**Background**

Hotels send staff up with meals, towels and parcels at all hours. They need a low delivery robot: staff load its single closed bay and enter a room number, and it drives there, calls the lift by radio and opens its door for the guest. We are a specialist maker selling through dealers, who install and repair the robots in the hotel. We plan 2,000 a year. We have a general machine shop, sheet-metal, electronics and assembly departments, and suppliers of castings, forgings, mouldings, extrusions, rubber, printed parts, springs and finishes.

**Goals**

- Carry 15 kg, including a box of 200 x 200 x 250 mm or two cups with feet up to 60 mm across.
- Hold the goods at least 380 mm above the floor.
- Open the door within 4 s, with nothing sweeping into the guest's space.
- Travel at 1 m/s and work 8 hours on a charge.
- Recharge unaided within 6 hours.
- Let a dealer reach battery and fuses without removing the bay.

**Constraints**

- Pass a 550 mm gap and turn on the spot within a 600 mm circle; height up to 900 mm, mass up to 55 kg.
- Loaded, climb 8 degree ramps and hold there without power; cross sills of 15 mm.
- Stop before a stair from full speed.
- Withstand an 80 N push anywhere up to 750 mm high, door included, without tipping, and a 250 N lean on top.
- Door force at most 40 N. The door stays shut if power fails, and one person can still push the robot away.
- A stop control to IEC 60947-5-5, worked by hand or foot with up to 200 N.
- Indoors, 5 to 35 °C, on carpet, tile and wood, with spilt drinks.
- Fit our dock: two sprung contacts, 38 mm apart, press upward 28.5 mm above the floor and give 29.2 V and 4.5 A.

## Design

**What a corridor asks of the wheels**

I take 55 kg for the robot with its ballast and 15 kg for the goods. On 8 degrees that pulls back with 70 x 9.81 x sin 8° = 96 N, or 3.3 N m at each of two 140 mm wheels. Speeding up at 0.5 m/s² adds 1.2 N m. A hub servo rated at 8.5 N m covers both without gears. At 164 rpm it gives 1.2 m/s, of which the controller allows 1 m/s.

**Driven wheels in the middle**

With the driven wheels near one end, the far corners would swing through a circle of about 800 mm. So both wheels sit at mid-length, 344 mm apart, with four castors round them. The outline is 420 by 490 mm with full, rounded corners. Its farthest point lies 257 mm from the centre, which makes a turning circle of 515 mm.

**Keeping the tyres down on a sill**

Six wheels on a rigid chassis would fail at a sill. With the leading castors 15 mm up, the chassis would hang the tyres 8 mm off the floor. So each driven wheel shares a rocker with its leading castor. The pivot is 52 mm ahead of the wheel and 78 mm behind that castor's contact with the floor, so the tyre takes 78/130 = 60% of the pivot's load. A 15 mm sill tilts the rocker by atan(15/130) = 6.6 degrees. When the tyre stands on a narrow sill, the body also tilts the other way by atan(9/213) = 2.4 degrees. Together that is 9 degrees, just what the rocker has nose down; nose up it has 8.

The carriers are milled aluminium, faced to width, and run on flanged composite bushes. The C45 shaft steps down to a 16 mm journal. With the weight at mid-length each pivot carries 65 x 9.81 x 161/213/2 = 241 N, and the ballast at the door end adds 2 N. Three times that, 16 mm from the shoulder, bends the journal to 29 MPa.

Free rockers would let the body nod when it brakes. A preloaded plunger over each castor arm resists this with about 51 N. It hangs 1.5 mm clear, so on a flat floor it takes nothing off the tyres. The price is about 0.8 degrees of free nod, and less grip while a castor is up on a sill.

**Stopping, holding and being pushed**

Each hub has a spring-applied 5 N m brake that bites when power goes. Even 10 degrees asks only 4.2 N m. Two knobs behind a pull-off hatch lift the brakes through Bowden cables and lock out with a quarter turn, so one person can wheel a dead robot away.

The brakes give 2 x 5/0.07 = 143 N and stop 70 kg from 1 m/s in 0.24 m. A 50 ms delay adds 0.05 m. Two range sensors look down through the lidar slot and meet the floor 0.46 m ahead of the leading castors.

A pressure-sensitive strip runs round the skirt. It is only 3 mm thick and gives less. From 0.1 m/s a stop would take 7.4 mm, 5 mm of it the delay, so the robot docks at 0.02 m/s. That takes 1.1 mm, or 2.1 mm if the delay is twice as long. At travelling speed, lidar and depth camera must prevent contact.

The stop button sits low at the door end, in a cup that leaves fingers 8 to 9.5 mm round the head to twist it free. If a trial shows that to be too tight, the cup must be wider.

**A door that stays inside the outline**

A hinged leaf for a 200 mm box would sweep more than 200 mm into the guest's space. A curved leaf of 168 mm radius turns sideways between bay liner and body shell instead. It is 110 degrees wide and turns 115, which clears an opening 232 mm wide.

Three acetal rollers guide it below the bay. Above, a steel spider turns on a pin under the top plate. A worm gearmotor drives a 30-tooth pinion against a moulded sector cut at 300 teeth to the circle: 0.28 N m x 10, less losses, gives about 2.5 N m at the door. Bringing 2.2 kg up to speed in 0.3 s takes roughly 0.13 N m, so most of it is left for rollers and pile seals. At 36 degrees per second the stroke takes 3.2 s, or 3.5 s with starting and stopping. The worm is meant to hold the door shut without power.

The floor tray lies at 421 mm, 5 mm below the sill. A sill bridge turns with the door, fills the slot that the open leaf leaves, and sheds spills outward.

**Heavy plates below, light skin above**

The battery hangs in a folded steel tunnel under a 4 mm steel base plate, which keeps the weight low and stiffens the plate. Turned pillars and the pivot blocks carry a second 4 mm deck. Four short posts cross the lidar slot, and sawn aluminium extrusions carry the bay. Two slim steel posts beside the door hold up the front of the aluminium top plate, where an extrusion would foul the door or the jamb.

Two sawn steel bars, 2.2 kg each, stand on the base plate above the castors at the door end. A push toward the camera end nods the body 8 degrees onto its stops. About 39 kg nod, with their centre some 160 mm above the pivots, which shifts the weight of an empty robot by 39 x 160 x sin 8°/50 = 17 mm. Until it is weighed, I reckon with 21 mm ahead of the middle. That is 109 mm short of the leading castors' contact, so without ballast 50 x 9.81 x 109/750 = 71 N would tip it. The bars lie 265 mm behind that contact and add 4.4 x 9.81 x 265/750 = 15 N.

At 2,000 a year, plates and brackets are laser-cut and bent, which needs no tools of their own when a hole moves. The skins are injection moulded. Thermoforming would need separate screw seats, catches and laps. Moulding asks for draft, even walls and slides for the side openings. Most covers are ABS. The door and the camera tongue are polycarbonate, and the tongue must also pass infrared.

**Power, boards and leads**

A bought 25.6 V, 20 Ah lithium iron phosphate pack holds 512 Wh, or 8.5 hours at a mean 60 W. Two nickel-plated brass strips meet the dock's contacts. At 4.5 A, 20 Ah takes 4.4 hours plus the final taper. Computers, screen and sensors left running would take about 30 W, or 1.1 A, of that and stretch it to 5.9 hours before the taper. So the software must put them to sleep at the dock, and between jobs too.

The power board sits beside the battery's leads, and the motion board above the navigation computer. A head board on the top plate runs door, light and sound. Hubs, lidar, cameras, computers, radio and touchscreen are bought.

Motor leads leave the hubs upward with slack for the rockers. Power and data cross the lidar slot in two separate ducts, each close to a post, and climb the camera side, clear of the door. The brake cables share these ducts.

**Building it and opening it again**

The chassis is built up from the base plate: ballast, shaft and blocks, rockers, wheels, boards, then the deck. The bay is built on a bench with door and gears in mesh, and lowered on as one unit. A straight driver passes through the top plate to its lower screws. Body shell, trim, cap and lid follow.

For service, two cover screws come out through the lidar slot and the door-end base half slides off. That uncovers the fuses, save those of light and screen on the head board, under the lid. The contact carrier then comes away with its guard, and the battery slides out.

**Check against the brief**

*Load and bay.* Box: met, with about 232 by 277 mm clear, and a round floor 301 mm across for its 283 mm diagonal. Cups: met, with 63 mm at the floor of each recess. Goods height: met, 410 mm in the cup recesses and 421 mm elsewhere. The 15 kg load: to be tested.

*Door.* Time: 3.5 s at the motor's rated speed; the drag of rollers and seals is to be tested. Nothing sweeps out: met. Force: the limit is set at 30 N by motor current, to be tested. Shut without power: not shown until the gearmotor's maker confirms that the worm locks itself. Hand release: missed. A dead robot keeps its goods until a dealer opens it, and with no sensing edge on the leaf it could also hold a caught hand. I have to work out a coupling between gearmotor and pinion that parts by hand, where its handle goes, and what then keeps the bay shut to strangers.

*Size and mass.* Gap: met, 420 mm wide. Turning circle: met, 515 mm. Height: met, about 786 mm. Mass: 54.4 kg by estimate, 4.4 kg of it ballast, against 55 kg; to be weighed.

*Travel.* Speed: met, 1 m/s, as capped for stairs. Eight hours: 8.5 with a new pack, too close to call met while the mean of 60 W is an estimate, so I have to measure it; missed at that mean once the pack falls below 94% of its capacity; if sleep between jobs brings the mean to 50 W, they hold down to 78%. Recharging: 4.4 hours plus taper with the electronics asleep, to be tested. Ramp: met for torque and for holding; grip on polished floors is to be tested.

*Sills.* Rocker travel is just enough for 15 mm, with no margin while the tyre stands on a narrow sill, and the climb is to be tested. It needs a run-up, and I expect a loaded robot to fail on a slippery floor with friction near 0.5, so there the need is missed. Stiffer springs would make this worse. Larger wheels would need a taller base, so I ask the buyer: may such sills get ramp strips 107 mm long, which makes 8 degrees?

*Stairs.* 0.29 m against 0.46 m of warning, if the tyres grip; to be tested. Wet tile may not give that grip, so the controller caps travel at 1 m/s: 85 N then stop it in time, where 1.2 m/s would ask 126 N, but sills get less run-up. The sensors watch two spots, so a hole between them is left to the depth camera.

*Pushes.* I estimate that an empty robot tips sideways at 100 N, against the 80 N asked; to be tested. A push toward the camera end makes it nod to its stops well before that. With the ballast it then tips at about 71 + 15 = 86 N, or 83 N if the pushed spot rises 31 mm with the body; to be tested. The ballast lengthens every stop. Farther out it would help a push toward the door end: after backing, the castors there touch the floor 129 mm from the middle, 11 mm inside the ballast's centre, so an empty robot tips that way at (50 x 129 - 4.4 x 11) x 9.81/750 = 84 N at best, to be tested. The door's own strength under 80 N is to be tested. The door posts carry the 250 N lean many times over, as one buckles near 8.6 kN; lid and top plate are to be tested. Nor does the lean tip an empty robot: at the hood's tip, 181 mm past the castors' contact after the nod, it turns with 45 N m against 65 N m.

*Stop control.* The button type meets the standard, and a 200 N kick is to be tested. Its cup is white and must become yellow, the ground for an emergency stop. There is only one, at the door end.

*Service, dock and dead robot.* Access to battery and fuses: met. Contacts: met, 38 mm apart at 28.5 mm. Pushing it away: possible with the brakes released; the pull on the knobs and the push needed are to be measured. Contact force in docking is to be tested; at 0.02 m/s a stop takes 1.1 mm, and I have to ask the strip's maker how far it gives.

*Environment.* On the ramp the hubs have 4 N m each left for the drag of carpet. That drag, spills and the temperature range are to be tested.

The model that follows has no hand release for the door yet. I won't release it without one, nor before the buyer has answered on the sills.

design.py (build123d, millimetres) builds the pieces and their assembly, and ends with product, the parts list, where each made piece names the folder of its shop programs. Its other words: bodies: what moves as one, the first standing still; joins: how the copies of a body hold; joints: a tree, each at 0 in the pose drawn; holds_by: the pair that keeps a setting, or hand, or load; stops: copies that meet at the end of a range; couples: gears, screws, belts and cables; followers: pushed along until they touch; rolls: how it runs on the floor; springs: their two ends; cables: drawn only; order: each copy with the way it comes from, and how far; show: about six seconds of the product at work; along: threaded on before the wire is fixed; carries: the load of its use; yearly: how many are made in a year; spec: the ratings, loads, sizes and flows of such a product; drives: what moves each axis; tools: tool points with their payload; harnesses: wires and cables with their ends, holds and runs, cut to length. Part 1 of 4:

FILE: design.py
"""Hotel delivery robot: two braked hub wheels on sprung rockers, four castors, a lidar slot, and a round bay behind a turning door."""
import math
from functools import cache

from build123d import *


def both(*spots):
    """Each spot and its twin on the other side, the left one first."""
    return [(side * x, y) for x, y in spots for side in (-1, 1)]


def four(x, y, middle=0):
    return both((x, middle - y), (x, middle + y))


def around(radius, *bearings, y=0):
    """Spots round an upright axis; a bearing counts from the middle of the door opening toward +x."""
    return [(radius * math.sin(math.radians(b)), y - radius * math.cos(math.radians(b))) for b in bearings]


# ---- Skin. A row is one outline: height, half width, door end, camera end, fullness, tilt, flare toward the tongue
WALL, SHELL_WALL, SEAM, DRAFT, TILT, SCREEN_TILT = 3, 4, 0.3, 1, 3, 4
SKIRT_Z, SKIRT_TOP, SLOT_LOW, SLOT_HIGH, SEAM_Z, RIM_Z = 30, 66, 216, 241, 251, 770
RIB_TOP, LAP, TAB_T, RIBS = SLOT_LOW - WALL - SEAM, 3, 1.8, both((60, 206), (125, 182), (178, 110))
SKIRT = ((SKIRT_Z, 204, -239, 239, 2.9, 0, 0), (33, 206, -241, 241, 2.9, 0, 0), (SKIRT_TOP, 207, -242, 242, 2.9, 0, 0))
EDGE_T, GAP_HALF = 3, 53  # the safety edge that clads skirt and contact carrier, and the skirt's gap for the battery
EDGE = (*SKIRT[:2], (SKIRT_TOP - 3, *SKIRT[2][1:]), (SKIRT_TOP, 205, -240, 240, 2.9, 0, 0))  # the edge lies outside these rows; its top is bevelled
EDGE_LEADS, EDGE_LEAD_Z = ((-20, 241.8), (-70, -238.2), (20, -241.8)), 61  # into the long edge, out of it, and into the short one
SKIRT_RIBS = ((90, four(102, 226)), (0, four(195, 108)))
BASE = ((SKIRT_TOP + SEAM, 206, -241, 241, 2.9, 0, 0), (195, 204, -237, 237, 2.9, 0, 0), (201, 202, -235, 235, 2.9, 0, 0),
        (214, 192, -225, 225, 2.9, 0, 0), (SLOT_LOW, 188, -221, 221, 2.9, 0, 0))
COVER = ((SLOT_LOW - WALL, 184, -217, 217, 2.9, 0, 0), (SLOT_LOW, 185, -218, 218, 2.9, 0, 0))
PAN = ((SLOT_HIGH, 187, -224, 226, 2.9, 0, 0), (244, 192, -229, 231, 2.9, 0, 0), (SEAM_Z - 1.5, 195, -232, 234, 2.9, 0, 0))
BODY = ((SEAM_Z, 195, -232, 234, 2.9, 0, 0), (400, 191, -228, 227, 2.85, 1, 0), (530, 187, -224, 221, 2.8, 2, 0),
        (625, 184, -221, 216, 2.75, TILT, 1), (688, 182, -218, 210, 2.7, TILT, 3), (724, 180, -216, 205, 2.65, TILT, 7),
        (746, 177, -211, 196, 2.6, TILT, 14), (761, 172, -203, 184, 2.57, TILT, 20), (RIM_Z, 164, -194, 173, 2.55, TILT, 25))
STRIP_Z, STRIP_H, STRIP_HALF = 730, 8, 137
STRIP = ((STRIP_Z, 172, -194, 186, 2.55, 0, 0), (STRIP_Z + STRIP_H, 171, -193, 185, 2.55, 0, 0))
CAP = ((STRIP_Z + STRIP_H + SEAM, 171, -193, 185, 2.55, 0, 25), (RIM_Z - 2, 165, -184, 174, 2.55, TILT, 25),
       (RIM_Z + 3, 163, -180, 172, 2.55, TILT, 25), (RIM_Z + 5, 160, -175, 169, 2.55, TILT, 25))
MOAT = ((RIM_Z - 5, 142, -152, 130, 2.4, SCREEN_TILT, 0), (RIM_Z + 11, 156, -163, 164, 2.5, SCREEN_TILT, 0))
LID_Y, LID_H = -11, 13
GASKET, GASKET_GAP, UPSTAND, PLUG, HOOK_TURNS = (6, 2), 1.3, (11, 13.2), (4, 9.1, 2), (45, 135, 230, 310)  # uneven hooks key the lid
LID = ((GASKET_GAP, 138, -137, 137, 2.4, 0, 0), (9, 137, -136, 136, 2.4, 0, 0), (12, 135, -134, 134, 2.4, 0, 0), (LID_H, 131, -130, 130, 2.4, 0, 0))
LID_PLACE = Location((0, LID_Y, MOAT[0][0] + LID_Y * math.tan(math.radians(SCREEN_TILT))), (SCREEN_TILT, 0, 0))
HOOK_R, HOOK_W, HOOK_T, BARB, CATCH_L, CATCH_LEAN, TRIM_GAP = 134, 7, 1.8, 0.7, 42, 2.7, 0.2
GLASS, SCREEN, LCD, SCREEN_Y = (192, 118, 1.2), (154, 86), (166, 102, 9), -23  # a 7-inch panel
HOOD = ((774, 51, 221), (782, 50, 220), (785, 48, 218), (786, 44, 214))  # height, half width, tip
BLEND_Y, BLEND_END = (125, 185, 204), 201
BLEND = ((RIM_Z - 1, TILT, (112, 57, 48.5)), (RIM_Z + 4.5, TILT, (97, 52, 44)), (HOOD[-1][0], 0, (66, 44, 41)))  # height, tilt, half widths
TONGUE_HALF, TONGUE_LOW = 53, 573
TONGUE = ((TONGUE_LOW - 2, 220, 207), (735, 212, 196), (HOOD[0][0] - SEAM, 219, 190))  # height, face, back
LENS_Z, LENS_D = 700, 30
HATCH, HATCH_Z = (116, 100), 402
FINGER_NOTCH = (22, 14)
HATCH_CATCH, TONGUE_CATCH = (56.3, 220.5, HATCH_Z), (52.9, 211.5, 605)  # on the inner edge of the shell's cut-outs
SILL_CATCHES, SILL_CATCH_Z, SILL_BARB = both((20, -222.9)), 414.5, 1.1
SILL_Z, RECESS_R = 414, 42
RECESS = ((-250, 137, 149, SILL_Z - 2), (-100, 129, 141, SILL_Z + 12))  # depth, half width at the sill and at the top, sill
OPENING_HALF, OPENING_LOW, OPENING_HIGH = 116, 426, 712
GRILLE_Z, GRILLE_PITCH, GRILLE_D, GRILLE_COUNT = 302, 10, 3, 25
BUTTON_Z, BUTTON_Y, BUTTON_SINK = 132, -237.2, 31.5
WELL_R, WELL_T, WELL_RIM = (24.5, 21), 2, 28.5  # mouth and floor of the button cup, in which fingers grip the head to twist it
BUTTON_HEAD, BUTTON_STROKE, BUTTON_DEPTH = (30, 19), 5, 47  # the head is still 0.7 proud of the cup when it latches
EYE_Z, EYE_X, EYE_Y, EYE_D, EYE_FIELD, EYE_WALL = 178, 14.5, -233.8, 16, 20, 2.5

# ---- Chassis
TRACK, TYRE_D, TYRE_W = 344, 140, 45
AXLE_Z, AXLE_D, AXLE_FLATS, BRAKE_D, HUB_LEAD_X = TYRE_D / 2, 15, 12, 84, 135
LEVER_X, LEVER_R, LEVER_T, LEVER_SEAT, ABUTMENT_Y, ABUTMENT_W = 143, 65, 3, 76, 30, 8  # the hub's brake release and its cable stops
CASTOR_D, CASTOR_H, CASTOR_TRAIL, CASTOR_PLATE, CASTOR_HOLES, CASTOR_T = 75, 100, 16, 60, 46, 2.5
ROCKER_X, LEADING_Y, TRAILING = 112, 146, (120, -145)
PLATE_T, DECK_T, SHEET_T = 4, 3, 2
PLATE_Z, DECK_Z, UPPER_Z, SHELF_Z, TOP_Z = CASTOR_H + PLATE_T, 190, 258, 386, 733  # top faces
TOP_LOW = TOP_Z - DECK_T
CHASSIS_PLAN, UPPER_PLAN, SHELF_PLAN, TOP_PLAN = (384, 452, 140), (368, 444, 138), (360, 430, 140), (336, 376, 150)
WHEEL_ROOM = ((200, -85), (200, 240), (78, 240), (78, 92), (95, 80), (95, -28), (124, -28), (124, -85))
DECK_WINDOWS, WINDOW_W = ((-260, -110), (-60, 10), (45, 114)), 140
CLEAR = {3: 3.4, 4: 4.5, 5: 5.5, 6: 6.6}  # ISO 273 medium
TAP_DRILL = {3: 2.5, 4: 3.3, 5: 4.2, 6: 5}
CLINCH = {3: (4.2, 6.3, 1.5), 4: (5.4, 7.9, 2), 5: (6.4, 8.7, 2)}  # hole, body, height
SPIGOT, SPIGOT_L, SPIGOT_PLAY = {5: 8, 6: 10}, 2.5, 0.15  # the hole that locates a bar with this thread
SUNK_HEAD, TOOL_HOLE = {5: 11.2}, 12  # ISO 10642; a hole that passes a driver and its screw
SHELL_HOLE, PILOT, GROMMET_HOLE = 5.2, 2.25, 20  # M4 with room for the plastic to grow; for a 2.9 tapping screw; for a grommet
CASTORS = both(TRAILING, (ROCKER_X, LEADING_Y))
CASTOR_SCREWS = [(x + u, y + v) for x, y in CASTORS for u, v in four(CASTOR_HOLES / 2, CASTOR_HOLES / 2)]
CASTOR_NUTS = CASTOR_SCREWS[:8]
PILLARS, POSTS, POST_D, END_THREAD = both((160, -124)), both((143, -140), (103, 124)), 16, 16
PILLAR_L, POST_L = DECK_Z - PLATE_T - PLATE_Z, UPPER_Z - DECK_T - DECK_Z
BALLAST, BALLAST_Y, BALLAST_SCREW_Y = (35, 106, 75), -140, 43  # each bar stands between a trailing castor's nuts, and its screws pass the castor's plate
BALLAST_BARS, BALLAST_SCREWS = both((TRAILING[0], BALLAST_Y)), four(TRAILING[0], BALLAST_SCREW_Y, BALLAST_Y)
DUCTS, DUCT_D = both((130, 113)), 24
LIDAR_Y, LIDAR_D, LIDAR_HOLE, NOTCH_FLARE = 165, 70, 73, 0.34
LIDAR_SCREWS = around(42, 120, 180, 240, y=LIDAR_Y)
SKIRT_SCREWS, COVER_SCREWS, PAN_SCREWS = four(64, 212) + both((184, -95)), four(80, 192), both((110, -175), (70, 190))
COVER_POST_H = 15
TAB_Z = DECK_Z + COVER_POST_H
COVER_FOOT = TAB_Z + TAB_T
CHARGE_X, CHARGE_Y, CHARGE, CHARGE_PITCH = 19, -224, (28, 28, 1.5), 14
CHARGE_STUDS = four(CHARGE_X, CHARGE_PITCH / 2, CHARGE_Y)
NUT_H, TERMINAL_T = 3.2, 0.8  # each ring terminal lies between two nuts, so no plastic is in its clamp
TERMINAL_Z = SKIRT_Z + WALL + NUT_H

# ---- Suspension: on each side a rocker shares its load between the hub wheel and the leading castor
PIVOT_Y, PIVOT_Z, PIVOT_D, ROCK = 52, 118, 16, (-9, 8)  # nose down and up; a 15 mm sill asks for 7 degrees
BLOCK, BLOCK_SCREW_Y, CLAMP, CLAMP_SCREW_Y = (15, 50, PILLAR_L), 17, (30, 50, 6), 15
CARRIER, CARRIER_Y, CARRIER_Z, THROAT_Y, THROAT_R, STEP_Y = (30, 164, 75), 30, 58, -18, 8, 68
ARM_T, ARM_SCREW_YS = 6, (80, 102)
BUSH_D, BUSH_L, BUSH_FLANGE, SIDE_PLAY, END_WASHER = 18, 12, (24, 1), 0.15, (22, 6.6, 2)
JOURNAL_D, BUSH_CHAMFER = PIVOT_D - 0.02, 1  # ISO 3547 flanged bushes: f7 journals, and H7 seats whose chamfer clears the bend under the flange
STOP_PAD, STOP_Y = (20, 3), -40
AXLE_SLOT, CLAMP_THREAD = (AXLE_D + 0.2, AXLE_Z - CARRIER_Z + AXLE_FLATS / 2), 19
CLAMP_SLOT = (CLAMP[1] + 1, AXLE_SLOT[1] - AXLE_FLATS + 0.2)
ROCKER_HALF = CARRIER[0] / 2 + BUSH_FLANGE[1] + SIDE_PLAY
SEAT_D, SEAT_PLAY, SEAT_PROUD, COLLAR_D = 22, 0.04, 1, 25  # the shaft steps up from journal to seat to middle; the journal's length alone sets a rocker's end float
JOURNAL_L, SEAT_L = 2 * ROCKER_HALF, BLOCK[0] + SEAT_PROUD
BLOCK_X, PIVOT_L = ROCKER_X - ROCKER_HALF - SEAT_PROUD - BLOCK[0] / 2, 2 * (ROCKER_X + ROCKER_HALF)
BLOCK_SCREWS, CLAMP_SCREWS = four(BLOCK_X, BLOCK_SCREW_Y, PIVOT_Y), four(ROCKER_X, CLAMP_SCREW_Y)
# A preloaded plunger over each castor arm holds the body against nodding; it hangs just clear, so on a flat floor the tyres keep their whole load
SPRING_WIRE, SPRING_D, SPRING_COILS, SPRING_FREE = 1.8, 22, 14, 130  # 0.93 N/mm: 51 N as fitted, 63 N at the rocker's stop
GUIDE, GUIDE_HEAD, GUIDE_HOLE = (8, 50, 11), (13, 5.5), 6.2  # ISO 7379: shoulder, its length and the thread's; head
PLUNGER_D, PLUNGER_BORES, PLUNGER_FOOT, PLUNGER_GAP, PLUNGER_STROKE = 17.5, (8.2, 13.5), (23, 4), 1.5, 14
PLUNGERS, PLUNGER_Z, GUIDE_Z = CASTORS[2:], CASTOR_H + ARM_T + PLUNGER_GAP, DECK_Z - PLATE_T
PLUNGER_L, PLUNGER_POCKET, SPRING_L = (GUIDE_Z - PLUNGER_Z - less for less in (PLUNGER_STROKE, GUIDE[1], PLUNGER_FOOT[1]))

# ---- Battery, boards and sensors
BATTERY, BATTERY_LEADS, LEAD_NOTCH, PAD, PAD_R, PAD_SQUEEZE = (96, 406, 67), both((38, -196)), 24, (80, 50, 3), 6, 1
BATTERY_Z, GUARD_Y = SKIRT_Z + SHEET_T, BATTERY[1] / 2 + PAD[2] - PAD_SQUEEZE
BATTERY_TRAY, TRAY_SCREWS, FELT = (140, 400), four(61, 193) + four(61, 65), (20, 360, 1)
GUARD_HALF, GUARD_SCREWS, CONTACT_SCREWS = 52, four(16, 219), both((44, -219))
FLOOR_SENSORS, SENSOR_L = both((84, -218)), 16
# The drop sensors look out through the lidar slot and meet the floor 457 ahead of the leading castors and 19 outside the tyres
DROP_SPOTS, DROP_SPLAY, DROP_DIP, DROP_LEG, DROP_FEET, DROP_TIES = both((30, 134)), 22, 30, 34, both((9, -13)), both((76, 102))
DROP_PLACES = [Location((x, y, UPPER_Z), -math.copysign(DROP_SPLAY, x)) for x, y in DROP_SPOTS]
DROP_EYE = Location((0, 0, SHEET_T / 2), (-90 - DROP_DIP, 0, 0)) * Pos(0, -20, SHEET_T / 2)
DROP_SCREWS, BEAM_SLOT = [tuple((place * Pos(*spot)).position)[:2] for place in DROP_PLACES for spot in DROP_FEET], (40, 16)
RESISTORS = both((36, 12))
RESISTOR_SCREWS = [(x + u, y + v) for x, y in RESISTORS for u, v in ((-11, -20), (11, 20))]
BOARD_T = 1.6
POWER_BOARD, POWER_Y, POWER_Z = (180, 130), -123, CASTOR_H + 10
MOTION_BOARD, MOTION_Y, RACK_H = (104, 84), 140, 35
COMPUTER, RACK_POSTS = (100, 84, 34), four(60, 42, MOTION_Y)
RACK_Z = PLATE_Z + SHEET_T + RACK_H
MOTION_Z = RACK_Z + 8
HEAD_BOARD, HEAD_Y, HEAD_Z = (120, 64), 76, TOP_LOW + 8
MOTION_PEGS, HEAD_PEG = ((-47, -13.7), (-47, -9)), (-55, -2.5)  # the locating pegs of Micro-Fit sockets
MOTION_SCREWS, HEAD_SCREWS = (four(w / 2 - 5, h / 2 - 5, y) for (w, h), y in ((MOTION_BOARD, MOTION_Y), (HEAD_BOARD, HEAD_Y)))
POWER_SCREWS = [(x, POWER_Y + y) for y, row in ((-60, (-85, -14, 85)), (-33, (-20, 36)), (60, (-85, -24, 85))) for x in row]
LIGHT_ARC, LIGHT_W, LIGHT_Z, LIGHT_SCREWS = ((-114, -158), (0, -189), (114, -158)), 20, TOP_Z + 1.5, [(24, -174), *both((92, -155))]
RADIO, RADIO_Y = (80, 56, 20), 60
RADIO_SCREWS = both((46, RADIO_Y))
SPEAKERS, SPEAKER_Y, SPEAKER_PITCH, SPEAKER_FEET = both((48, GRILLE_Z)), -209, 42, both((80, -190))
SPEAKER_SCREWS = [(x + u, z + v) for x, z in SPEAKERS for u, v in four(SPEAKER_PITCH / 2, SPEAKER_PITCH / 2)]
SWITCH_Y, SWITCH_Z, SWITCH_FEET = 203, 418, both((20, 175))
RELEASE_Y, RELEASE_Z = 190, 367  # the brake release knobs, behind the service hatch
RELEASES, RELEASE_THREAD, RELEASE_L, RELEASE_STROKE, BOWDEN = both((22, RELEASE_Z)), (10, 12), 40, 15, (4, 1.5)
CAMERA_Y, CAMERA_LEAN, CAMERA_LEG, CAMERA_FEET = 181, 25, 42, both((20, 169))
DEPTH_CAMERA, DEPTH_SCREWS, LENS_SCREWS = (80, 20, 14), both((22, 0)), both((10, LENS_Z))
DEPTH_PLACE = Location((0, CAMERA_Y, TOP_Z + SHEET_T / 2), (-90 - CAMERA_LEAN, 0, 0)) * Pos(0, -30, SHEET_T / 2)
DATA_WAY = (70, 162)

# ---- Bent sheet: the middle line of each piece as (y, z)
TRAY_WALL = (BATTERY[0] + SHEET_T) / 2 + FELT[2]
TRAY_FOLD = [(way * y, z) for way in (-1, 1) for y, z in ((BATTERY_TRAY[0] / 2, CASTOR_H - 1), (TRAY_WALL, CASTOR_H - 1), (TRAY_WALL, BATTERY_Z - 1))[::-way]]
GUARD_FOLD = [(-GUARD_Y - 23, CASTOR_H - 1.5), (-GUARD_Y - 1.5, CASTOR_H - 1.5), (-GUARD_Y - 1.5, BATTERY_Z + 4)]
SPEAKER_FOLD = [(SPEAKER_Y + 29, UPPER_Z + 1.5), (SPEAKER_Y + 1.5, UPPER_Z + 1.5), (SPEAKER_Y + 1.5, GRILLE_Z + 30)]
SWITCH_FOLD = [(SWITCH_Y - 37, SHELF_Z + 1), (SWITCH_Y, SHELF_Z + 1), (SWITCH_Y, HATCH_Z + HATCH[1] / 2 + 14)]  # it stops a finger in the notch
CAMERA_FOLD = [(CAMERA_Y - 18, TOP_Z + 1), (CAMERA_Y, TOP_Z + 1),
               (CAMERA_Y + CAMERA_LEG * math.sin(math.radians(CAMERA_LEAN)), TOP_Z + 1 + CAMERA_LEG * math.cos(math.radians(CAMERA_LEAN)))]
LENS_FOLD = [(CAMERA_Y - 19, TOP_LOW - 1), (CAMERA_Y, TOP_LOW - 1), (CAMERA_Y, LENS_Z - 16)]
DROP_FOLD = [(-20, 1), (0, 1), (DROP_LEG * math.sin(math.radians(DROP_DIP)), 1 + DROP_LEG * math.cos(math.radians(DROP_DIP)))]
RELEASE_FOLD = [(RELEASE_Y - 24, SHELF_Z - DECK_T - 1), (RELEASE_Y - 1, SHELF_Z - DECK_T - 1), (RELEASE_Y - 1, RELEASE_Z - 12)]

# ---- Upper frame
UPRIGHT, LOW_UPRIGHTS, HIGH_UPRIGHTS = 20, both((162, -86), (130, 140)), both((105, 140))
LOW_UPRIGHT_L, HIGH_UPRIGHT_L = SHELF_Z - DECK_T - UPPER_Z, TOP_LOW - SHELF_Z
DOOR_POSTS, DOOR_POST_D, POST_EAR = both((149, -119)), 10, ((142.5, -126), (154, -126), (162, -92), (165, -60), (142.5, -60))  # between jamb, door and shell
SHELL_SCREWS, CAP_SCREWS = both((151, -45), (148, 55)), both((106, -78), (102, 58))
SURROUND_SCREWS, TONGUE_SCREWS = both((125, -119)), both((42, 178))
SCREEN_SCREWS, LCD_SCREWS = four(55, 66, SCREEN_Y), four(58, 40, SCREEN_Y)

# ---- Bay and door
BAY_Y, DOOR_R, DOOR_HALF, DOOR_SWING, DOOR_GAP, DOOR_LOW, DOOR_HIGH = -20, 168, 55, 115, 2, 392, 725
TRAY_R, TRAY_H, TRAY_T, CUP_D, CUP_SPOTS = 152, 13, 2.5, 66, around(110, -52, -96)
RING_GAP, RING_R, LUG_R, LUG_BEARINGS = 11, (122, 142), 155, (-42, 0, 42)
END_PLAY, LINER_GAP, TRACK_PLAY = 0.5, 4, 0.5  # over the spider's bush; between rings and liner; beside each roller
SPIDER_BUSH_L, SPOKE_W, SPOKE_BEARINGS, PIN_HEAD, PIN_NOSE = 17, 16, (0, 120, 240), (24, 2.2), (6, 3.8)
ROLLER_R, ROLLER_D, ROLLER_BEARINGS, SHOULDER = 95, 14, (0, 120, 240), (5.5, 6, 6)
PIN_L = SPIDER_BUSH_L + END_PLAY
SPIDER_Z = TOP_LOW - PIN_L + BUSH_FLANGE[1]
LOW_RING_Z, HIGH_RING_Z = SHELF_Z + RING_GAP, SPIDER_Z + PLATE_T  # the faces that the door is screwed to
LINER_R, LINER_Z, CEILING_Z = (157, 161), LOW_RING_Z + PLATE_T + LINER_GAP, SPIDER_Z - LINER_GAP - WALL
FOOT_R = 80  # the liner's feet and the tray's outer rib
TRACK_SCREWS, LINER_FEET = around(109, 45, 135, 225, 315), around(FOOT_R, *range(0, 360, 45))
LINER_SCREWS = LINER_FEET[::2]
MODULE, PINION_TEETH, RING_TEETH, BACKLASH, SECTOR_ARC = 1, 30, 300, 0.32, (58, 187)
SECTOR_SCREW_R, SECTOR_BEARINGS, MAGNET_R, MAGNET_BEARING = 134, (70, 122, 174), 136, 100
SECTOR_PEG, PEG_BEARINGS, MESH_GAP = 4.5, (63, 129, 181), 0.2  # the gears stand apart by the gap, so their tips clear by 0.45
MAGNET, REED_OFFSET = (8, 4), 3  # the magnet stops under one end of each reed, clear of the dead spot at its middle
FACE_W, PINION_HUB, SHAFT_D, MOTOR_BOSS, SET_SCREW_Z = 6, (16, 11.5), 6, 10, 8.2
PINION_Y = BAY_Y + MODULE * (PINION_TEETH + RING_TEETH) / 2 + MESH_GAP
BUFFER_D, BUFFER_R, BRUSH_BEARING = 10, 167.5, 46
BRIDGE_ARC, BRIDGE_R, BRIDGE_T, BRIDGE_RIM, PILE = (-163, -DOOR_HALF - 0.3), 159.2, 2.2, 6, (2, 4.8)  # the sill bridge follows the door into its slot
BRIDGE_SCREWS = around(135, -61, -93, -125, -157)
BUFFER_ANGLE = math.degrees(math.asin(BUFFER_D / 2 / BUFFER_R))
BUFFERS = around(BUFFER_R, -DOOR_HALF - BUFFER_ANGLE, DOOR_HALF + DOOR_SWING + BUFFER_ANGLE, y=BAY_Y)
REED_PLACES = [Pos(0, BAY_Y, TOP_Z) * Rot(0, 0, b) * Pos(0, -MAGNET_R) for b in (MAGNET_BEARING - REED_OFFSET, MAGNET_BEARING + DOOR_SWING + REED_OFFSET)]
REED_HOLES = both((7, 8))
REED_SCREWS = [tuple((place * Pos(*spot)).position)[:2] for place in REED_PLACES for spot in REED_HOLES]
MOTOR_SCREWS = [(x, PINION_Y + y) for x in (-25, 8) for y in (-9, 9)]  # a 46 x 32 worm gearmotor
TOP_NUTS = SHELL_SCREWS + CAP_SCREWS + SURROUND_SCREWS + TONGUE_SCREWS
TOP_TIES, UPPER_TIES, SHELF_TIE = [(-30, -135), (-30, 0)], [(-105, -80), (-105, 40)], (-75, 160)
MOTOR_TIES, LINK_TIES, USB_TIES = both((90, -4)), [(55, -85), (12, 27)], both((80, 160))  # under the chassis deck


# ================================================================ shared shapes
UP = (Align.CENTER, Align.CENTER, Align.MIN)
DOWN = (Align.CENTER, Align.CENTER, Align.MAX)
LEAN = math.tan(math.radians(DRAFT))
FLARE = (1, 1, 0.95, 0.5, 0.1)  # share of the flare at each step from the tongue's middle


def outline(z, half, front, back, n, tilt, flare, pinch=0):
    """A rounded square in plan, rising toward the camera end by the tilt and narrowing toward it by the pinch."""
    rise, points = math.tan(math.radians(tilt)), []
    for k in range(49):
        c, s = math.cos(k * math.pi / 24), math.sin(k * math.pi / 24)
        reach = (abs(c) ** n + abs(s) ** n) ** (-1 / n)
        y = (front + back) / 2 + (back - front) / 2 * reach * s + (flare * FLARE[abs(k - 12)] if abs(k - 12) < len(FLARE) else 0)
        points.append(Vector((half - pinch * y) * reach * c, y, z + y * rise))
    along, across = Vector(0, 1, rise) * (back - front) * math.pi / 48, Vector(-half * math.pi / 24, 0, 0)
    right, left = along - (pinch * along.Y, 0, 0), -along - (pinch * along.Y, 0, 0)
    spans = ((0, 12, right, across), (12, 24, across, left), (24, 48, left, right))
    return Wire([Edge.make_spline(points[a:b + 1], ends, parameters=list(range(b - a + 1)), scale=False) for a, b, *ends in spans])


def flowing(rows, count=22):
    """Rows at gently shrinking steps, on the curve that rounds off the corners between the given ones."""
    for _ in range(3):
        rows = [rows[0], *[[a + (b - a) * t for a, b in zip(p, q)] for p, q in zip(rows, rows[1:]) for t in (0.25, 0.75)][1:-1], rows[-1]]
    out = []
    for k in range(count):
        share = k / (count - 1)
        z = rows[0][0] + (rows[-1][0] - rows[0][0]) * share * (1.8 - 0.8 * share)
        p, q = next((p, q) for p, q in zip(rows, rows[1:]) if z <= q[0] + 1e-6)
        out.append([a + (b - a) * (z - p[0]) / (q[0] - p[0]) for a, b in zip(p, q)])
    return out


@cache
def skin(rows, inset=0, under=0, over=0):
    """The solid through the rows, smaller by the inset, and longer at its lower and upper end."""
    rows = [list(row) for row in rows]
    for end, near, more in ((0, 1, under), (-1, -2, over)):
        share = more / abs(rows[end][0] - rows[near][0])
        rows[end][:4] = [a + (a - b) * share for a, b in zip(rows[end][:4], rows[near][:4])]
    smooth, rings = len(rows) > 5, []
    rows = flowing(rows) if smooth else rows
    for k, (z, half, front, back, *shape) in enumerate(rows):
        low, high = rows[max(k - 1, 0)], rows[min(k + 1, len(rows) - 1)]
        step = [inset * math.hypot(1, smooth * (high[i] - low[i]) / (high[0] - low[0])) for i in (1, 2, 3)]
        rings.append(outline(z, half - step[0], front + step[1], back - step[2], *shape))
    return Solid.make_loft(rings, ruled=not smooth)


def band(row, *steps):
    """A solid with the plan of one row, through steps of height and inset."""
    _, half, front, back, *shape = row
    return skin(tuple((z, half - inset, front + inset, back - inset, *shape) for z, inset in steps))


def block(x0, x1, y0, y1, z0, z1):
    (x0, x1), (y0, y1), (z0, z1) = sorted((x0, x1)), sorted((y0, y1)), sorted((z0, z1))
    return Solid.make_box(x1 - x0, y1 - y0, z1 - z0, Plane((x0, y0, z0)))


def pegs(spots, d, tip, root, lean=LEAN):
    """Drafted upright rounds, d across at the height of the tip and wider toward the root."""
    length, way = abs(root - tip), math.copysign(1, root - tip)
    return [Solid.make_cone(d / 2, d / 2 + length * lean, length, Plane((x, y, tip), z_dir=(0, 0, way))) for x, y in spots]


def cups(spots, foot, root):
    """Sunk screw seats that stand on the frame at the height of the foot."""
    return pegs(spots, 13.4, foot, root)


def cup_bores(spots, foot, root):
    way = math.copysign(1, root - foot)
    return pegs(spots, 9, foot + way * WALL, root + way * 8) + pegs(spots, SHELL_HOLE, foot - way, foot + way * WALL)


def funnel(rows, radius, inset=0, top=800):
    """A U-shaped opening that runs along y and is open above."""
    wires = []
    for y, low, high, sill in rows:
        face = Face(Wire.make_polygon([(inset - low, y, sill + inset), (low - inset, y, sill + inset), (high - inset, y, top), (inset - high, y, top)]))
        wires.append(face.fillet_2d(radius - inset, face.vertices().sort_by(Axis.Z)[:2]).outer_wire())
    return Solid.make_loft(wires, ruled=True)


def tongue_slot(inset=0, lean=1):
    """Narrows inward; the tongue's hollow leans the other way."""
    return funnel([(y, TONGUE_HALF + more * lean, TONGUE_HALF + more * lean, TONGUE_LOW - more * lean) for y, more in ((150, -1.5), (240, 0.5))], 9, inset)


def hatch_plug(inset=0):
    """The hatch's seat, which narrows inward."""
    with BuildPart() as plug:
        for y, more in ((212, -8), (232, 3)):
            with BuildSketch(Plane.XZ.offset(-y)):
                with Locations((0, HATCH_Z)):
                    RectangleRounded(HATCH[0] + more - 2 * inset, HATCH[1] + more - 2 * inset, 12 + more / 2 - inset)
        loft(ruled=True)
    return plug.part


def drum(radius, low=380, high=810):
    return Solid.make_cylinder(radius, high - low, Plane((0, BAY_Y, low), x_dir=(0, 1, 0)))


def hood(inset=0, under=0):
    with BuildPart() as body:
        for k, (z, half, tip) in enumerate(HOOD):
            with BuildSketch(Plane.XY.offset(z - (inset if k else under))):
                Polygon((inset - half, 143 + 7 * inset), (half - inset, 143 + 7 * inset), (half - inset - 2, tip - inset), (inset - half + 2, tip - inset), align=None)
                fillet(vertices().group_by(Axis.Y)[-1], 9 - inset)
        loft(ruled=True)
    return body.part


def hood_blend():
    """The hood's sides sweep out into the cap's rim."""
    rings = []
    for z, tilt, halves in BLEND:
        right, left = (Edge.make_three_point_arc(*[(side * x, y, z + y * math.tan(math.radians(tilt))) for x, y in zip(halves, BLEND_Y)][::side]) for side in (1, -1))
        rings.append(Wire([right, Edge.make_line(right @ 1, left @ 0), left, Edge.make_line(left @ 1, right @ 0)]))
    return Solid.make_loft(rings, ruled=True)


def tongue_body(inset=0):
    """The tongue's crowned face and all behind it; the top leans out, so that the depth camera looks down."""
    wires, half, crown = [], TONGUE_HALF + 4, 2.6
    for k, (z, face, back) in enumerate(TONGUE):
        z, face, back = z + inset * (k - 1), face - inset, back - 2 * inset
        arc = Edge.make_three_point_arc((-half, face - crown, z), (0, face, z + crown * LEAN), (half, face - crown, z))
        low = z - (face - crown - back) * LEAN
        wires.append(Wire([arc, *Wire.make_polygon([arc @ 1, (half, back, low), (-half, back, low), arc @ 0], close=False).edges()]))
    return Solid.make_loft(wires, ruled=True)


def drafted(rows, way):
    """The rows of a base shell, with draft along y from its seam; fuller corners make up for it."""
    return tuple((*row[:4], row[4] + 0.06, *row[5:], way * 0.012) for row in rows)


def base_room(way, wall):
    """The inside of a base shell, up to the underside of the cover."""
    steps = ((-2 / wall, 1), (-0.2, 1), (-0.5, 0.9), (-0.8, 0.65), (-0.9, 0.45))  # down and inward, in walls
    return skin(drafted([(z + down * wall, half - k * wall, front + k * wall, back - k * wall, *shape) for (z, half, front, back, *shape), (down, k) in zip(BASE, steps)], way))


def cover_opening(way):
    return band(drafted(COVER, way)[0], (SLOT_LOW - 2 * WALL, -1.5), (SLOT_LOW + 1, -2.4))


def catch_frames(catch):
    """Frames on both edges of a cut-out: x points into the shell's wall, y outward, z up along the wall."""
    _, y, z = catch
    return [(side, Location((side * catch[0], y, z), (CATCH_LEAN, 0, 0))) for side in (-1, 1)]


def catch_prisms(catch, length, *section):
    return [place * Solid.extrude(Face(Wire.make_polygon([(side * x, y, -length / 2) for x, y in section])), (0, 0, length)) for side, place in catch_frames(catch)]


def catch_slits(catch):
    """Each slit frees a strip of the side wall as a spring."""
    return catch_prisms(catch, CATCH_L, (-3.5, 0.2), (3, 0.2), (3, 1.3), (-3.5, 1.3))


def catch_barbs(catch):
    """A gentle lead-in, and a 45 degree back that lets go under a finger's pull."""
    return catch_prisms(catch, HOOK_W, (-1, -4), (-0.4, -4), (BARB, -1.2), (BARB, -0.8), (-0.4, 0.3), (-1, 0.3))


def brow_room(inset=WALL + 0.5):
    """The room between the jambs of the door surround, in which the cap comes down to the light strip."""
    side = [(-160, y, z) for y, z in ((-260, 720), (-129.5 - inset, 720), (-122.5 - inset, 790), (-260, 790))]
    return funnel(RECESS, RECESS_R, inset) & Solid.extrude(Face(Wire.make_polygon(side)), (320, 0, 0))


def under_rim(z, tilt=TILT):
    """All that lies below the tilted plane of the rim at this height."""
    rise = 300 * math.tan(math.radians(tilt))
    return Solid.extrude(Face(Wire.make_polygon([(-250, -300, 700), (-250, 300, 700), (-250, 300, z + rise), (-250, -300, z - rise)])), (500, 0, 0))


def screw_tabs(spots, half, length, seat=TOP_Z, way=1, thick=WALL, slotted=True):
    """Drafted feet that lie on a plate and run the length along y from their screws; each has a slot that opens at its tip, or a hole."""
    out = -math.copysign(6, length)
    with BuildPart() as tabs:
        for x, y in spots:
            ends = []
            for along in (length, out):
                more = along * math.copysign(0.01, length)
                w, low, high = half + more, seat - way * (more - 0.08), seat + way * (thick + more)
                ends.append(Wire.make_polygon([(x + u, y + along, z) for u, z in ((-w, low), (w, low), (w, high), (-w, high))]))
            add(Solid.make_loft(ends, ruled=True))
        with BuildSketch(Plane.XY.offset(seat)):
            if slotted:
                with Locations(*[(x, y + out) for x, y in spots]):
                    SlotCenterToCenter(13, CLEAR[4], rotation=90)
            else:
                with Locations(*spots):
                    Circle(CLEAR[4] / 2)
        extrude(amount=WALL + 1, both=True, mode=Mode.SUBTRACT)
    return tabs.part


# ================================================================ skin
def battery_gap(back, inset=0):
    """The battery's way out at the door end, drafted toward the floor."""
    side = [(GAP_HALF + 2.5 - inset, SKIRT_Z - 5), (GAP_HALF - inset, SKIRT_TOP + 4)]
    corners = [(way * x, -260, z) for way in (1, -1) for x, z in side[::way]]
    return Solid.extrude(Face(Wire.make_polygon(corners)), (0, 260 + back, 0))


def lead_notch(x, y):
    """A lead of the safety edge passes the rim here."""
    corners = [(x + u, y - 10, EDGE_LEAD_Z + v) for u, v in ((-3, -4), (3, -4), (3.5, 8), (-3.5, 8))]
    return Solid.extrude(Face(Wire.make_polygon(corners)), (0, 20, 0))


def skirt_ribs():
    """Drafted blades on the wall, whose tips stand behind the lower edge of the base shells."""
    ribs = []
    for turn, spots in SKIRT_RIBS:
        for x, y in spots:
            ends = [Wire.make_rect(w, t, Plane((x, y, z)).rotated((0, 0, turn))) for z, w, t in ((SKIRT_Z + 2, 20, 1.9), (SKIRT_TOP + 6, 14, 1.1))]
            blade = Solid.make_loft(ends, ruled=True)
            ribs += [blade & skin(SKIRT, 1), blade & base_room(math.copysign(1, y), WALL + 0.4)]
    return ribs


def make_skirt():
    sweep = CASTOR_D / 2 + CASTOR_TRAIL + 4.5
    with BuildPart() as skirt:
        add(skin(SKIRT))
        add(skin(SKIRT[1:], WALL, 0, 1), mode=Mode.SUBTRACT)
        with BuildPart(mode=Mode.SUBTRACT):  # windows for the wheels and the castors
            with BuildSketch(Plane.XY.offset(SKIRT_Z - 1)):
                Rectangle(420, 160)
                Rectangle(300, 280)
                RectangleRounded(220, 390, 10)
                with Locations(*CASTORS[:2]):
                    Circle(sweep)
                with Locations(*both((ROCKER_X, LEADING_Y - 4))):
                    SlotCenterToCenter(14, 2 * sweep, rotation=90)
            extrude(amount=WALL + 2)
            add(band(SKIRT[1], (SKIRT_Z - 2, 4.5), (SKIRT_Z + 6, 4.5)), mode=Mode.INTERSECT)
        add([battery_gap(GUARD_Y + 6), *[lead_notch(*spot) for spot in EDGE_LEADS[:2]]], mode=Mode.SUBTRACT)
        add(skirt_ribs() + cups(SKIRT_SCREWS, CASTOR_H, SKIRT_Z + 1))
        add(cup_bores(SKIRT_SCREWS, CASTOR_H, SKIRT_Z), mode=Mode.SUBTRACT)
        with Locations(*[(x, y, SKIRT_Z) for x, y in FLOOR_SENSORS]):
            Cylinder(EYE_D / 2, 8, mode=Mode.SUBTRACT)
    return skirt.part


def make_contact_carrier():
    """Closes the gap in the skirt; its cups lead the dock's force from the charging strips into the battery guard"""
    back = -GUARD_Y - DECK_T - 0.5
    with BuildPart() as carrier:
        add(skin(SKIRT))
        add([skin(SKIRT[1:], WALL, 0, 1), lead_notch(*EDGE_LEADS[2])], mode=Mode.SUBTRACT)
        add(battery_gap(back, SEAM), mode=Mode.INTERSECT)
        for z, more in ((SKIRT_Z + 1, 0.4), (SKIRT_Z + 12, 0)):
            with BuildSketch(Plane.XY.offset(z)):
                with Locations((0, back - 1.2)):
                    Rectangle(72 + more, 1.5 + more)
        loft(ruled=True)
        add(cups(CONTACT_SCREWS, CASTOR_H - DECK_T, SKIRT_Z + 1))
        add(cup_bores(CONTACT_SCREWS, CASTOR_H - DECK_T, SKIRT_Z) + pegs(CHARGE_STUDS, CLEAR[4], SKIRT_Z - 1, SKIRT_Z + 4), mode=Mode.SUBTRACT)
    return carrier.part


def eye_dish(floor, depth, width):
    """The dish round both docking sensors, which flares outward from its floor."""
    with BuildPart() as dish:
        for rise in (0, depth):
            with BuildSketch(Plane.XZ.offset(rise - floor)):
                with Locations((0, EYE_Z)):
                    SlotCenterToCenter(2 * EYE_X, width + 2 * rise)
        loft(ruled=True)
    return dish.part


def button_openings():
    """The seat of the button cup, and the dish with the two sensor holes."""
    with BuildPart() as openings:
        with Locations(Plane((0, BUTTON_Y, BUTTON_Z), z_dir=(0, -1, 0))):
            Cylinder(WELL_RIM + 0.2, 6, align=UP)
            Cylinder(WELL_R[0] + WELL_T + 0.1, 10)
        add(eye_dish(EYE_Y, 5, EYE_FIELD))
        with Locations(*[(x, EYE_Y, z) for x, z in both((EYE_X, EYE_Z))]):
            Cylinder(EYE_D / 2, 8, rotation=(90, 0, 0))
    return openings.solids()


def deck_ribs(way):
    """Drafted ribs under the bevel, which stand on the chassis deck and carry the edge of the cover."""
    ribs = []
    for x, y in RIBS:
        ends = [Wire.make_polygon([(x + u, way * (y + along), z) for u, z in ((-w, low), (w, low), (w, high), (-w, high))])
                for along, w, low, high in ((0, 0.6, DECK_Z + 0.5, RIB_TOP - 0.2), (60, 1.2, DECK_Z - 0.1, RIB_TOP + 0.4))]
        ribs.append(Solid.make_loft(ends, ruled=True))
    return ribs


def lidar_notch(*rows, gap=0):
    """The notch in the cover, which widens toward the camera end; a row is a distance from the lidar's axis, a bottom and a top."""
    ends = []
    for along, low, high in rows:
        half = LIDAR_HOLE / 2 + along * NOTCH_FLARE - gap
        ends.append(Wire.make_polygon([(x, LIDAR_Y + along, z) for x, z in ((-half, low), (half, low), (half, high), (-half, high))]))
    return Solid.make_loft(ends, ruled=True)


def base_half(way):
    """With its two cover screws taken out through the lidar slot, each half slides off along y over the skirt; lapped seams at the sides"""
    low = SLOT_LOW - WALL
    with BuildPart() as shell:
        add(skin(drafted(BASE, way)))
        add(block(-300, 300, -LAP if way > 0 else -SEAM, way * 300, 0, 300), mode=Mode.INTERSECT)
        add([base_room(way, WALL), cover_opening(way)], mode=Mode.SUBTRACT)
        with BuildPart():
            add(deck_ribs(way))
            add(screw_tabs([(x, y) for x, y in COVER_SCREWS if y * way > 0], 8, way * 45, TAB_Z - 0.04, 1, TAB_T, slotted=False))
            add(base_room(way, WALL - 0.8), mode=Mode.INTERSECT)
        if way > 0:
            add(block(-300, 300, -LAP - 1, 0, 0, 300) - (base_room(way, 1.7) & block(-300, 300, -9, 9, 0, DECK_Z)), mode=Mode.SUBTRACT)
            with BuildPart():  # this tongue closes the notch through which the lidar comes out
                add(lidar_notch((8, low + 0.5, SLOT_LOW - 0.8), (61, low, SLOT_LOW - SEAM), gap=SEAM))
                add(holes((LIDAR_HOLE, [(0, LIDAR_Y)])), mode=Mode.SUBTRACT)
                add(base_room(way, SEAM), mode=Mode.INTERSECT)
        else:
            add(eye_dish(EYE_Y + EYE_WALL, 4.5, EYE_FIELD + 2))
            add([base_room(way, 1.4) & block(-300, 300, -LAP - SEAM, 9, 0, DECK_Z + 1), *button_openings()], mode=Mode.SUBTRACT)
    return shell.part


def make_front_base_shell():
    return base_half(-1)


def make_rear_base_shell():
    return base_half(1)


def make_base_cover():
    low, top = SLOT_LOW - WALL, SLOT_HIGH - 0.5
    with BuildPart() as cover:
        add(skin(COVER))
        add(pegs(POSTS, POST_D + 7, top, low + 1) + pegs(DUCTS, DUCT_D + 5, top, low + 1) + cups(COVER_SCREWS, COVER_FOOT, low + 1))
        add(pegs(POSTS, POST_D + 2, top + 1, low - 1) + pegs(DUCTS, DUCT_D, top + 1, low - 1), mode=Mode.SUBTRACT)
        add(cup_bores(COVER_SCREWS, COVER_FOOT, SLOT_LOW) + holes((LIDAR_HOLE, [(0, LIDAR_Y)])), mode=Mode.SUBTRACT)
        add(lidar_notch((-1, low - 1, top), (65, low - 1, top)), mode=Mode.SUBTRACT)
    return cover.part


def beam_slots(z):
    """Where the drop sensors' beams cross this height."""
    _, y, rise = DROP_EYE.position
    with BuildSketch() as slots:
        with Locations(*[place * Pos(0, y + (UPPER_Z + rise - z) / math.tan(math.radians(DROP_DIP)), -UPPER_Z) for place in DROP_PLACES]):
            SlotOverall(*BEAM_SLOT, rotation=90)
    return slots.sketch


def make_belly_pan():
    floor, deck, lap = SLOT_HIGH + WALL, UPPER_Z - DECK_T, SHELL_WALL + 0.5
    with BuildPart() as pan:
        add(skin(PAN))
        add(band(PAN[-1], (SEAM_Z - 3, lap), (SEAM_Z + 3, lap + 0.4)))  # the lip that centres the body shell
        add(band(PAN[-1], (floor, 8.5), (floor + 3, lap + 2.4), (SEAM_Z + 4, lap + 2.1)), mode=Mode.SUBTRACT)
        add(pegs(PAN_SCREWS, 6, deck, floor - 1))
        add(pegs(PAN_SCREWS, PILOT, floor, deck + 1, LEAN / 2), mode=Mode.SUBTRACT)
        add(pegs(POSTS, POST_D + 2, SLOT_HIGH - 1, floor + 1) + pegs(DUCTS, DUCT_D, SLOT_HIGH - 1, floor + 1), mode=Mode.SUBTRACT)
        extrude(beam_slots(SLOT_HIGH + WALL / 2), amount=deck, mode=Mode.SUBTRACT)
    return pan.part


def body_openings():
    """The open top, the cut-outs for door surround, tongue and hatch, and five staggered rows of speaker holes."""
    grille = [((k - (GRILLE_COUNT - 1 - row % 2) / 2) * GRILLE_PITCH, GRILLE_Z + (row - 2) * GRILLE_PITCH / 2) for row in range(5) for k in range(GRILLE_COUNT - row % 2)]
    return [band(BODY[-1], (RIM_Z - 6, 12), (RIM_Z + 2, 11)), funnel(RECESS, RECESS_R) - drum(DOOR_R + DOOR_GAP - 0.5), brow_room(WALL), tongue_slot(), hatch_plug(),
            *[Solid.make_cone(GRILLE_D / 2 - 0.3, GRILLE_D / 2 + 0.3, 48, Plane((x, -188, z), z_dir=(0, -1, 0))) for x, z in grille]]


def shell_cups():
    with BuildPart() as seats:
        add([cup & under_rim(RIM_Z - 0.5) for cup in cups(SHELL_SCREWS, TOP_Z, RIM_Z + 8)])
    return seats.solids()


def shell_reliefs():
    """The bores of the screw cups, and room for the underside of the cap's moat."""
    return [*cup_bores(SHELL_SCREWS, TOP_Z, RIM_Z + 8), skin(MOAT, -5.5, WALL + 1)]


def make_body_shell():
    with BuildPart() as shell:
        add(skin(BODY))
        add(skin(BODY, SHELL_WALL, 1, -WALL), mode=Mode.SUBTRACT)
        add(body_openings(), mode=Mode.SUBTRACT)
        add(shell_cups())
        add(shell_reliefs(), mode=Mode.SUBTRACT)
    return shell.part


def make_door_surround():
    inner = DOOR_R + DOOR_GAP
    with BuildPart() as surround:
        add(funnel(RECESS, RECESS_R, TRIM_GAP))
        add(skin(BODY, -0.6), mode=Mode.INTERSECT)
        add(funnel(RECESS, RECESS_R, WALL) - drum(inner + WALL, high=STRIP_Z - 0.5), mode=Mode.SUBTRACT)
        add(drum(inner), mode=Mode.SUBTRACT)
        for y, more in ((-200, 2), (-130, 0)):
            with BuildSketch(Plane.XZ.offset(-y)):
                with Locations((0, (OPENING_LOW + OPENING_HIGH) / 2)):
                    Rectangle(2 * OPENING_HALF + more, OPENING_HIGH - OPENING_LOW + more)
                fillet(vertices().group_by(Axis.Y)[0], 36)
                fillet(vertices().group_by(Axis.Y)[-1], 12)
        loft(ruled=True, mode=Mode.SUBTRACT)
        add(screw_tabs(SURROUND_SCREWS, 13.8, -10))
        for x, y in SILL_CATCHES:  # barbs behind the shell; a blade lifts the sill to free them
            with BuildSketch(Plane.YZ.offset(x)):
                with Locations((y, SILL_CATCH_Z)):
                    Polygon((0, -SILL_BARB), (1, -SILL_BARB), (7, 1.5), (0, 1.5), align=None)
            extrude(amount=HOOK_W / 2, both=True)
    return surround.part


def make_camera_tongue():
    """Black to the eye and clear to the depth camera's infrared."""
    with BuildPart() as tongue:
        add(tongue_body())
        add(tongue_slot(TRIM_GAP), mode=Mode.INTERSECT)
        add(tongue_body(WALL) & tongue_slot(2.6, -1), mode=Mode.SUBTRACT)
        add(screw_tabs(TONGUE_SCREWS, 6, 31))
        add(catch_barbs(TONGUE_CATCH))
        add(catch_slits(TONGUE_CATCH), mode=Mode.SUBTRACT)
        with Locations(Plane((0, 208, LENS_Z), z_dir=(0, 1, 0))):
            Cone(LENS_D / 2 - 2, LENS_D / 2 + 6, 10, align=UP, mode=Mode.SUBTRACT)
    return tongue.part


def make_service_hatch():
    with BuildPart() as hatch:
        add(hatch_plug())
        add(skin(BODY, 0.4), mode=Mode.INTERSECT)
        add(skin(BODY, 2.5, 1), mode=Mode.SUBTRACT)
        add(catch_prisms(HATCH_CATCH, CATCH_L + 8, (-0.2 - HOOK_T, -4), (-0.3, -4), (-0.3, 2.3), (-0.35 - HOOK_T, 2.3)) + catch_barbs(HATCH_CATCH))
        add([land & hatch_plug(0.1) for land in catch_prisms(HATCH_CATCH, CATCH_L + 8, (-1, 1.3), (2, 1.3), (2, 2.3), (-1, 2.3))])
        add(catch_slits(HATCH_CATCH), mode=Mode.SUBTRACT)
        add(Solid.make_cone(1.1, 1.3, 10.5, Plane((0, HATCH_CATCH[1] - 5.5, HATCH_Z), z_dir=(0, 1, 0))))  # stub of the sprue
        with BuildSketch(Plane.XZ.offset(-235)):
            with Locations((0, HATCH_Z + HATCH[1] / 2)):
                SlotOverall(2 * FINGER_NOTCH[1], FINGER_NOTCH[0], rotation=90)
        extrude(amount=20, mode=Mode.SUBTRACT)
    return hatch.part

def make_top_cap():
    floor = MOAT[0][0]
    with BuildPart() as cap:
        add([skin(CAP), hood_blend()])
        add(under_rim(RIM_Z + SEAM) - brow_room(), mode=Mode.SUBTRACT)
        add(hood())
        with BuildPart(mode=Mode.SUBTRACT):  # under the blend the hood's sides lean inward
            add(under_rim(RIM_Z + SEAM) & block(-60, 60, 170, BLEND_END, RIM_Z, 790))
            add(funnel([(y, 48.2, 48.9, RIM_Z - 5) for y in (160, 210)], 1), mode=Mode.SUBTRACT)
        add(skin(CAP[:3], WALL, 1, -1), mode=Mode.SUBTRACT)
        add(hood(WALL, 1), mode=Mode.SUBTRACT)
        add(skin(MOAT, -4.5, WALL) & under_rim(RIM_Z + 3.5))
        add([cup & under_rim(floor - 0.5, SCREEN_TILT) for cup in cups(CAP_SCREWS, TOP_Z, RIM_Z + 8)])
        add(skin(MOAT), mode=Mode.SUBTRACT)
        with BuildPart():  # the upstand keeps spills in the moat, and the lid's roof stops on it
            top = floor + LID_H - WALL
            add(band(MOAT[0], (floor - 1, UPSTAND[0]), (top, UPSTAND[0] + 0.3)))
            add(band(MOAT[0], (floor - 2, UPSTAND[1]), (top + 1, UPSTAND[1] - 0.3)), mode=Mode.SUBTRACT)
        with BuildPart(mode=Mode.SUBTRACT):  # the opening under the lid, with notches for its hooks
            add(band(MOAT[0], (floor - WALL - 1, 19.1), (floor + 1, 19)))
            with BuildSketch(Plane.XY.offset(TOP_Z)):
                with Locations(*[Pos(0, LID_Y) * Rot(0, 0, turn) * Pos(HOOK_R - 10, 0) for turn in HOOK_TURNS]):
                    Rectangle(20, HOOK_W + 1.5)
            extrude(amount=60)
            add(pegs(CAP_SCREWS, 22, TOP_Z, RIM_Z + 20), mode=Mode.SUBTRACT)
        add(cup_bores(CAP_SCREWS, TOP_Z, RIM_Z), mode=Mode.SUBTRACT)
    return cap.part


def lid_notches():
    """Four small slots near the lid's edge: the mould forms the barbs through them, and with the plugs out a blade frees the hooks."""
    with BuildPart() as notches:
        for turn in HOOK_TURNS:
            for z, more in ((-WALL - 0.1, 0), (LID_H + 1, 1)):
                with BuildSketch(Plane.XY.offset(z).rotated((0, 0, turn))):
                    with Locations((HOOK_R - 0.5 - 0.9 * more, 0)):
                        Rectangle(2 + 1.9 * more, HOOK_W + 0.2 + 1.8 * more, align=(Align.MIN, Align.CENTER))
            loft(ruled=True)
    return notches.solids()


def make_screen_lid():
    roof, arm = LID_H - WALL, HOOK_R - 0.2
    with BuildPart() as lid:
        add(skin(LID))
        add(band(LID[0], (-1, WALL), (roof - 2, WALL + 1), (roof, WALL + 3)), mode=Mode.SUBTRACT)
        with Locations((0, SCREEN_Y, LID_H)):
            Box(GLASS[0] + 0.8, GLASS[1] + 0.8, GLASS[2], align=DOWN, mode=Mode.SUBTRACT)
            Box(LCD[0] + 2, LCD[1] + 2, 10, mode=Mode.SUBTRACT)
        add(block(LID[0][1] - 1, LID[0][1], -4.5, 4.5, GASKET_GAP, GASKET_GAP + 1.5))  # land for the gate
        seat = LID_H - GLASS[2] - LCD[2]
        add(pegs(SCREEN_SCREWS, 6, seat, roof + 1))
        add(pegs(SCREEN_SCREWS, PILOT, roof + 0.9, seat - 1, LEAN / 2), mode=Mode.SUBTRACT)
        add(lid_notches(), mode=Mode.SUBTRACT)
        for turn in HOOK_TURNS:  # snap hooks
            with BuildPart():
                with BuildSketch(Plane.XZ.rotated((0, 0, turn))):
                    Polygon((arm - HOOK_T - 0.9, roof + 2), (arm - HOOK_T, -WALL - 3), (arm - 0.4, -WALL - 3), (HOOK_R + BARB, -WALL - 0.7),
                            (HOOK_R + BARB, -WALL - 0.1), (arm - 0.1, -WALL - 0.1), (arm - 0.85, roof + 2), align=None)
                extrude(amount=HOOK_W, both=True)
                with BuildSketch(Plane.YZ.rotated((0, 0, turn))):
                    Polygon((0.2 - HOOK_W / 2, -8), (HOOK_W / 2 - 0.2, -8), (HOOK_W / 2, LID_H), (-HOOK_W / 2, LID_H), align=None)
                extrude(amount=HOOK_R + 5, mode=Mode.INTERSECT)
    return lid.part


def make_lid_gasket():
    """Closed-cell foam, which the lid's rim presses by a third"""
    _, half, front, back, fullness, *_ = LID[0]
    outer, inner = (outline(0, half - inset, front + inset, back - inset, fullness, 0, 0) for inset in (2 * SEAM, GASKET[0]))
    with BuildPart() as gasket:
        extrude(Face(outer, [inner]), amount=GASKET[1], dir=(0, 0, 1))
    return gasket.part


def make_lid_plug():
    with BuildPart() as plug:
        with BuildSketch():
            Rectangle(*PLUG[:2])
        extrude(amount=PLUG[2])
    return plug.part


def make_light_diffuser():
    with BuildPart() as diffuser:
        add(skin(STRIP))
        add(band(STRIP[0], (STRIP_Z - 1, 2.6), (TOP_Z, 3)), mode=Mode.SUBTRACT)
        add(band(STRIP[1], (LIGHT_Z, 2.6), (STRIP_Z + STRIP_H + 1, 2.2)), mode=Mode.SUBTRACT)
        for z, more in ((STRIP_Z - 1, 0), (STRIP_Z + STRIP_H + 1, -0.4)):
            with BuildSketch(Plane.XY.offset(z)):
                with Locations((0, -175)):
                    Rectangle(2 * STRIP_HALF + more, 84)
        loft(ruled=True, mode=Mode.INTERSECT)
        with Locations((0, 50, TOP_Z)):
            Cylinder(218, 20, mode=Mode.SUBTRACT)
        add(pegs(LIGHT_SCREWS, CLEAR[3] + 0.4, TOP_Z - 1, LIGHT_Z + 1), mode=Mode.SUBTRACT)
    return diffuser.part


def turned(*profile):
    """A solid of revolution about z, from points (radius, height)."""
    with BuildPart() as part:
        with BuildSketch(Plane.XZ):
            Polygon(*profile, align=None)
        revolve(axis=Axis.Z)
    return part.part


def make_button_cup():
    floor, (mouth, foot) = -BUTTON_SINK, WELL_R
    with BuildPart() as cup:  # 22.3 hole of IEC 60947-5-1
        add(turned((11.15, floor - WELL_T), (foot + WELL_T - 0.2, floor - WELL_T), (mouth + WELL_T, 0), (WELL_RIM, 0), (WELL_RIM - 0.3, 1.8), (mouth + 1.1, 1.8), (mouth, 0.6),
                   (foot, floor), (11.15, floor)))
    return cup.part


# ================================================================ bay and door
def wedge(start, end, reach=250):
    """A sector in plan between two bearings."""
    return Face(Wire.make_polygon([(0, 0), *around(reach, *[start + (end - start) * k / 4 for k in range(5)])]))


def gear_outline(teeth, first, count):
    """Involute teeth as a chain of edges; the first tooth points at that bearing."""
    pitch, pressure = MODULE * teeth / 2, math.radians(20)
    base, root, tip = pitch * math.cos(pressure), pitch - 1.25 * MODULE, pitch + MODULE

    def half(radius):
        roll = math.acos(min(base / radius, 1))
        return math.degrees((math.pi * MODULE / 2 - BACKLASH) / (2 * pitch) + math.tan(pressure) - pressure - math.tan(roll) + roll)

    flanks = [Edge.make_three_point_arc(*[around(r, first + k * 360 / teeth + way * half(r))[0] for r in (root, pitch, tip)[::-way]])
              for k in range(count) for way in (-1, 1)]
    return [edge for a, b in zip(flanks, flanks[1:]) for edge in (a, Edge.make_line(a @ 1, b @ 0))] + flanks[-1:]


def make_door():
    with BuildPart() as door:
        with BuildSketch(Plane.XY.offset(DOOR_LOW)):
            Circle(DOOR_R)
            Circle(DOOR_R - WALL, mode=Mode.SUBTRACT)
            add(wedge(-DOOR_HALF, DOOR_HALF), mode=Mode.INTERSECT)
        extrude(amount=DOOR_HIGH - DOOR_LOW)
        for seat, way in ((LOW_RING_Z, -1), (HIGH_RING_Z, 1)):  # tabs for the carrier ring and the spider
            add(screw_tabs(around(LUG_R, *LUG_BEARINGS), 7, -30, seat, way) & Solid.make_cylinder(DOOR_R - 1, DOOR_HIGH))
    return door.part


def lugged_ring():
    """A ring with three tapped lugs for the door."""
    with BuildSketch() as ring:
        Circle(RING_R[1])
        Circle(RING_R[0], mode=Mode.SUBTRACT)
        for bearing in LUG_BEARINGS:
            with Locations(*around(LUG_R - 8, bearing)):
                RectangleRounded(22, 30, 6, rotation=bearing)
        with Locations(*around(LUG_R, *LUG_BEARINGS)):
            Circle(4 / 2, mode=Mode.SUBTRACT)
    return ring.sketch


def make_carrier_ring():
    with BuildPart() as ring:
        with BuildSketch():
            add(lugged_ring())
            for bearing in ROLLER_BEARINGS:
                with Locations(*around(ROLLER_R + 15, bearing)):
                    RectangleRounded(22, 48, 6, rotation=bearing)
            with Locations(*around(ROLLER_R, *ROLLER_BEARINGS), *BRIDGE_SCREWS):
                Circle(4 / 2, mode=Mode.SUBTRACT)
        extrude(amount=PLATE_T)
    return ring.part


def sill_arc(*section):
    """A section of points (radius, height), turned through the arc behind the door's trailing edge."""
    with BuildPart() as arc:
        with BuildSketch(Plane.XZ.rotated((0, 0, BRIDGE_ARC[0] - 90))):
            Polygon(*section, align=None)
        revolve(axis=Axis.Z, revolution_arc=BRIDGE_ARC[1] - BRIDGE_ARC[0])
    return arc.part
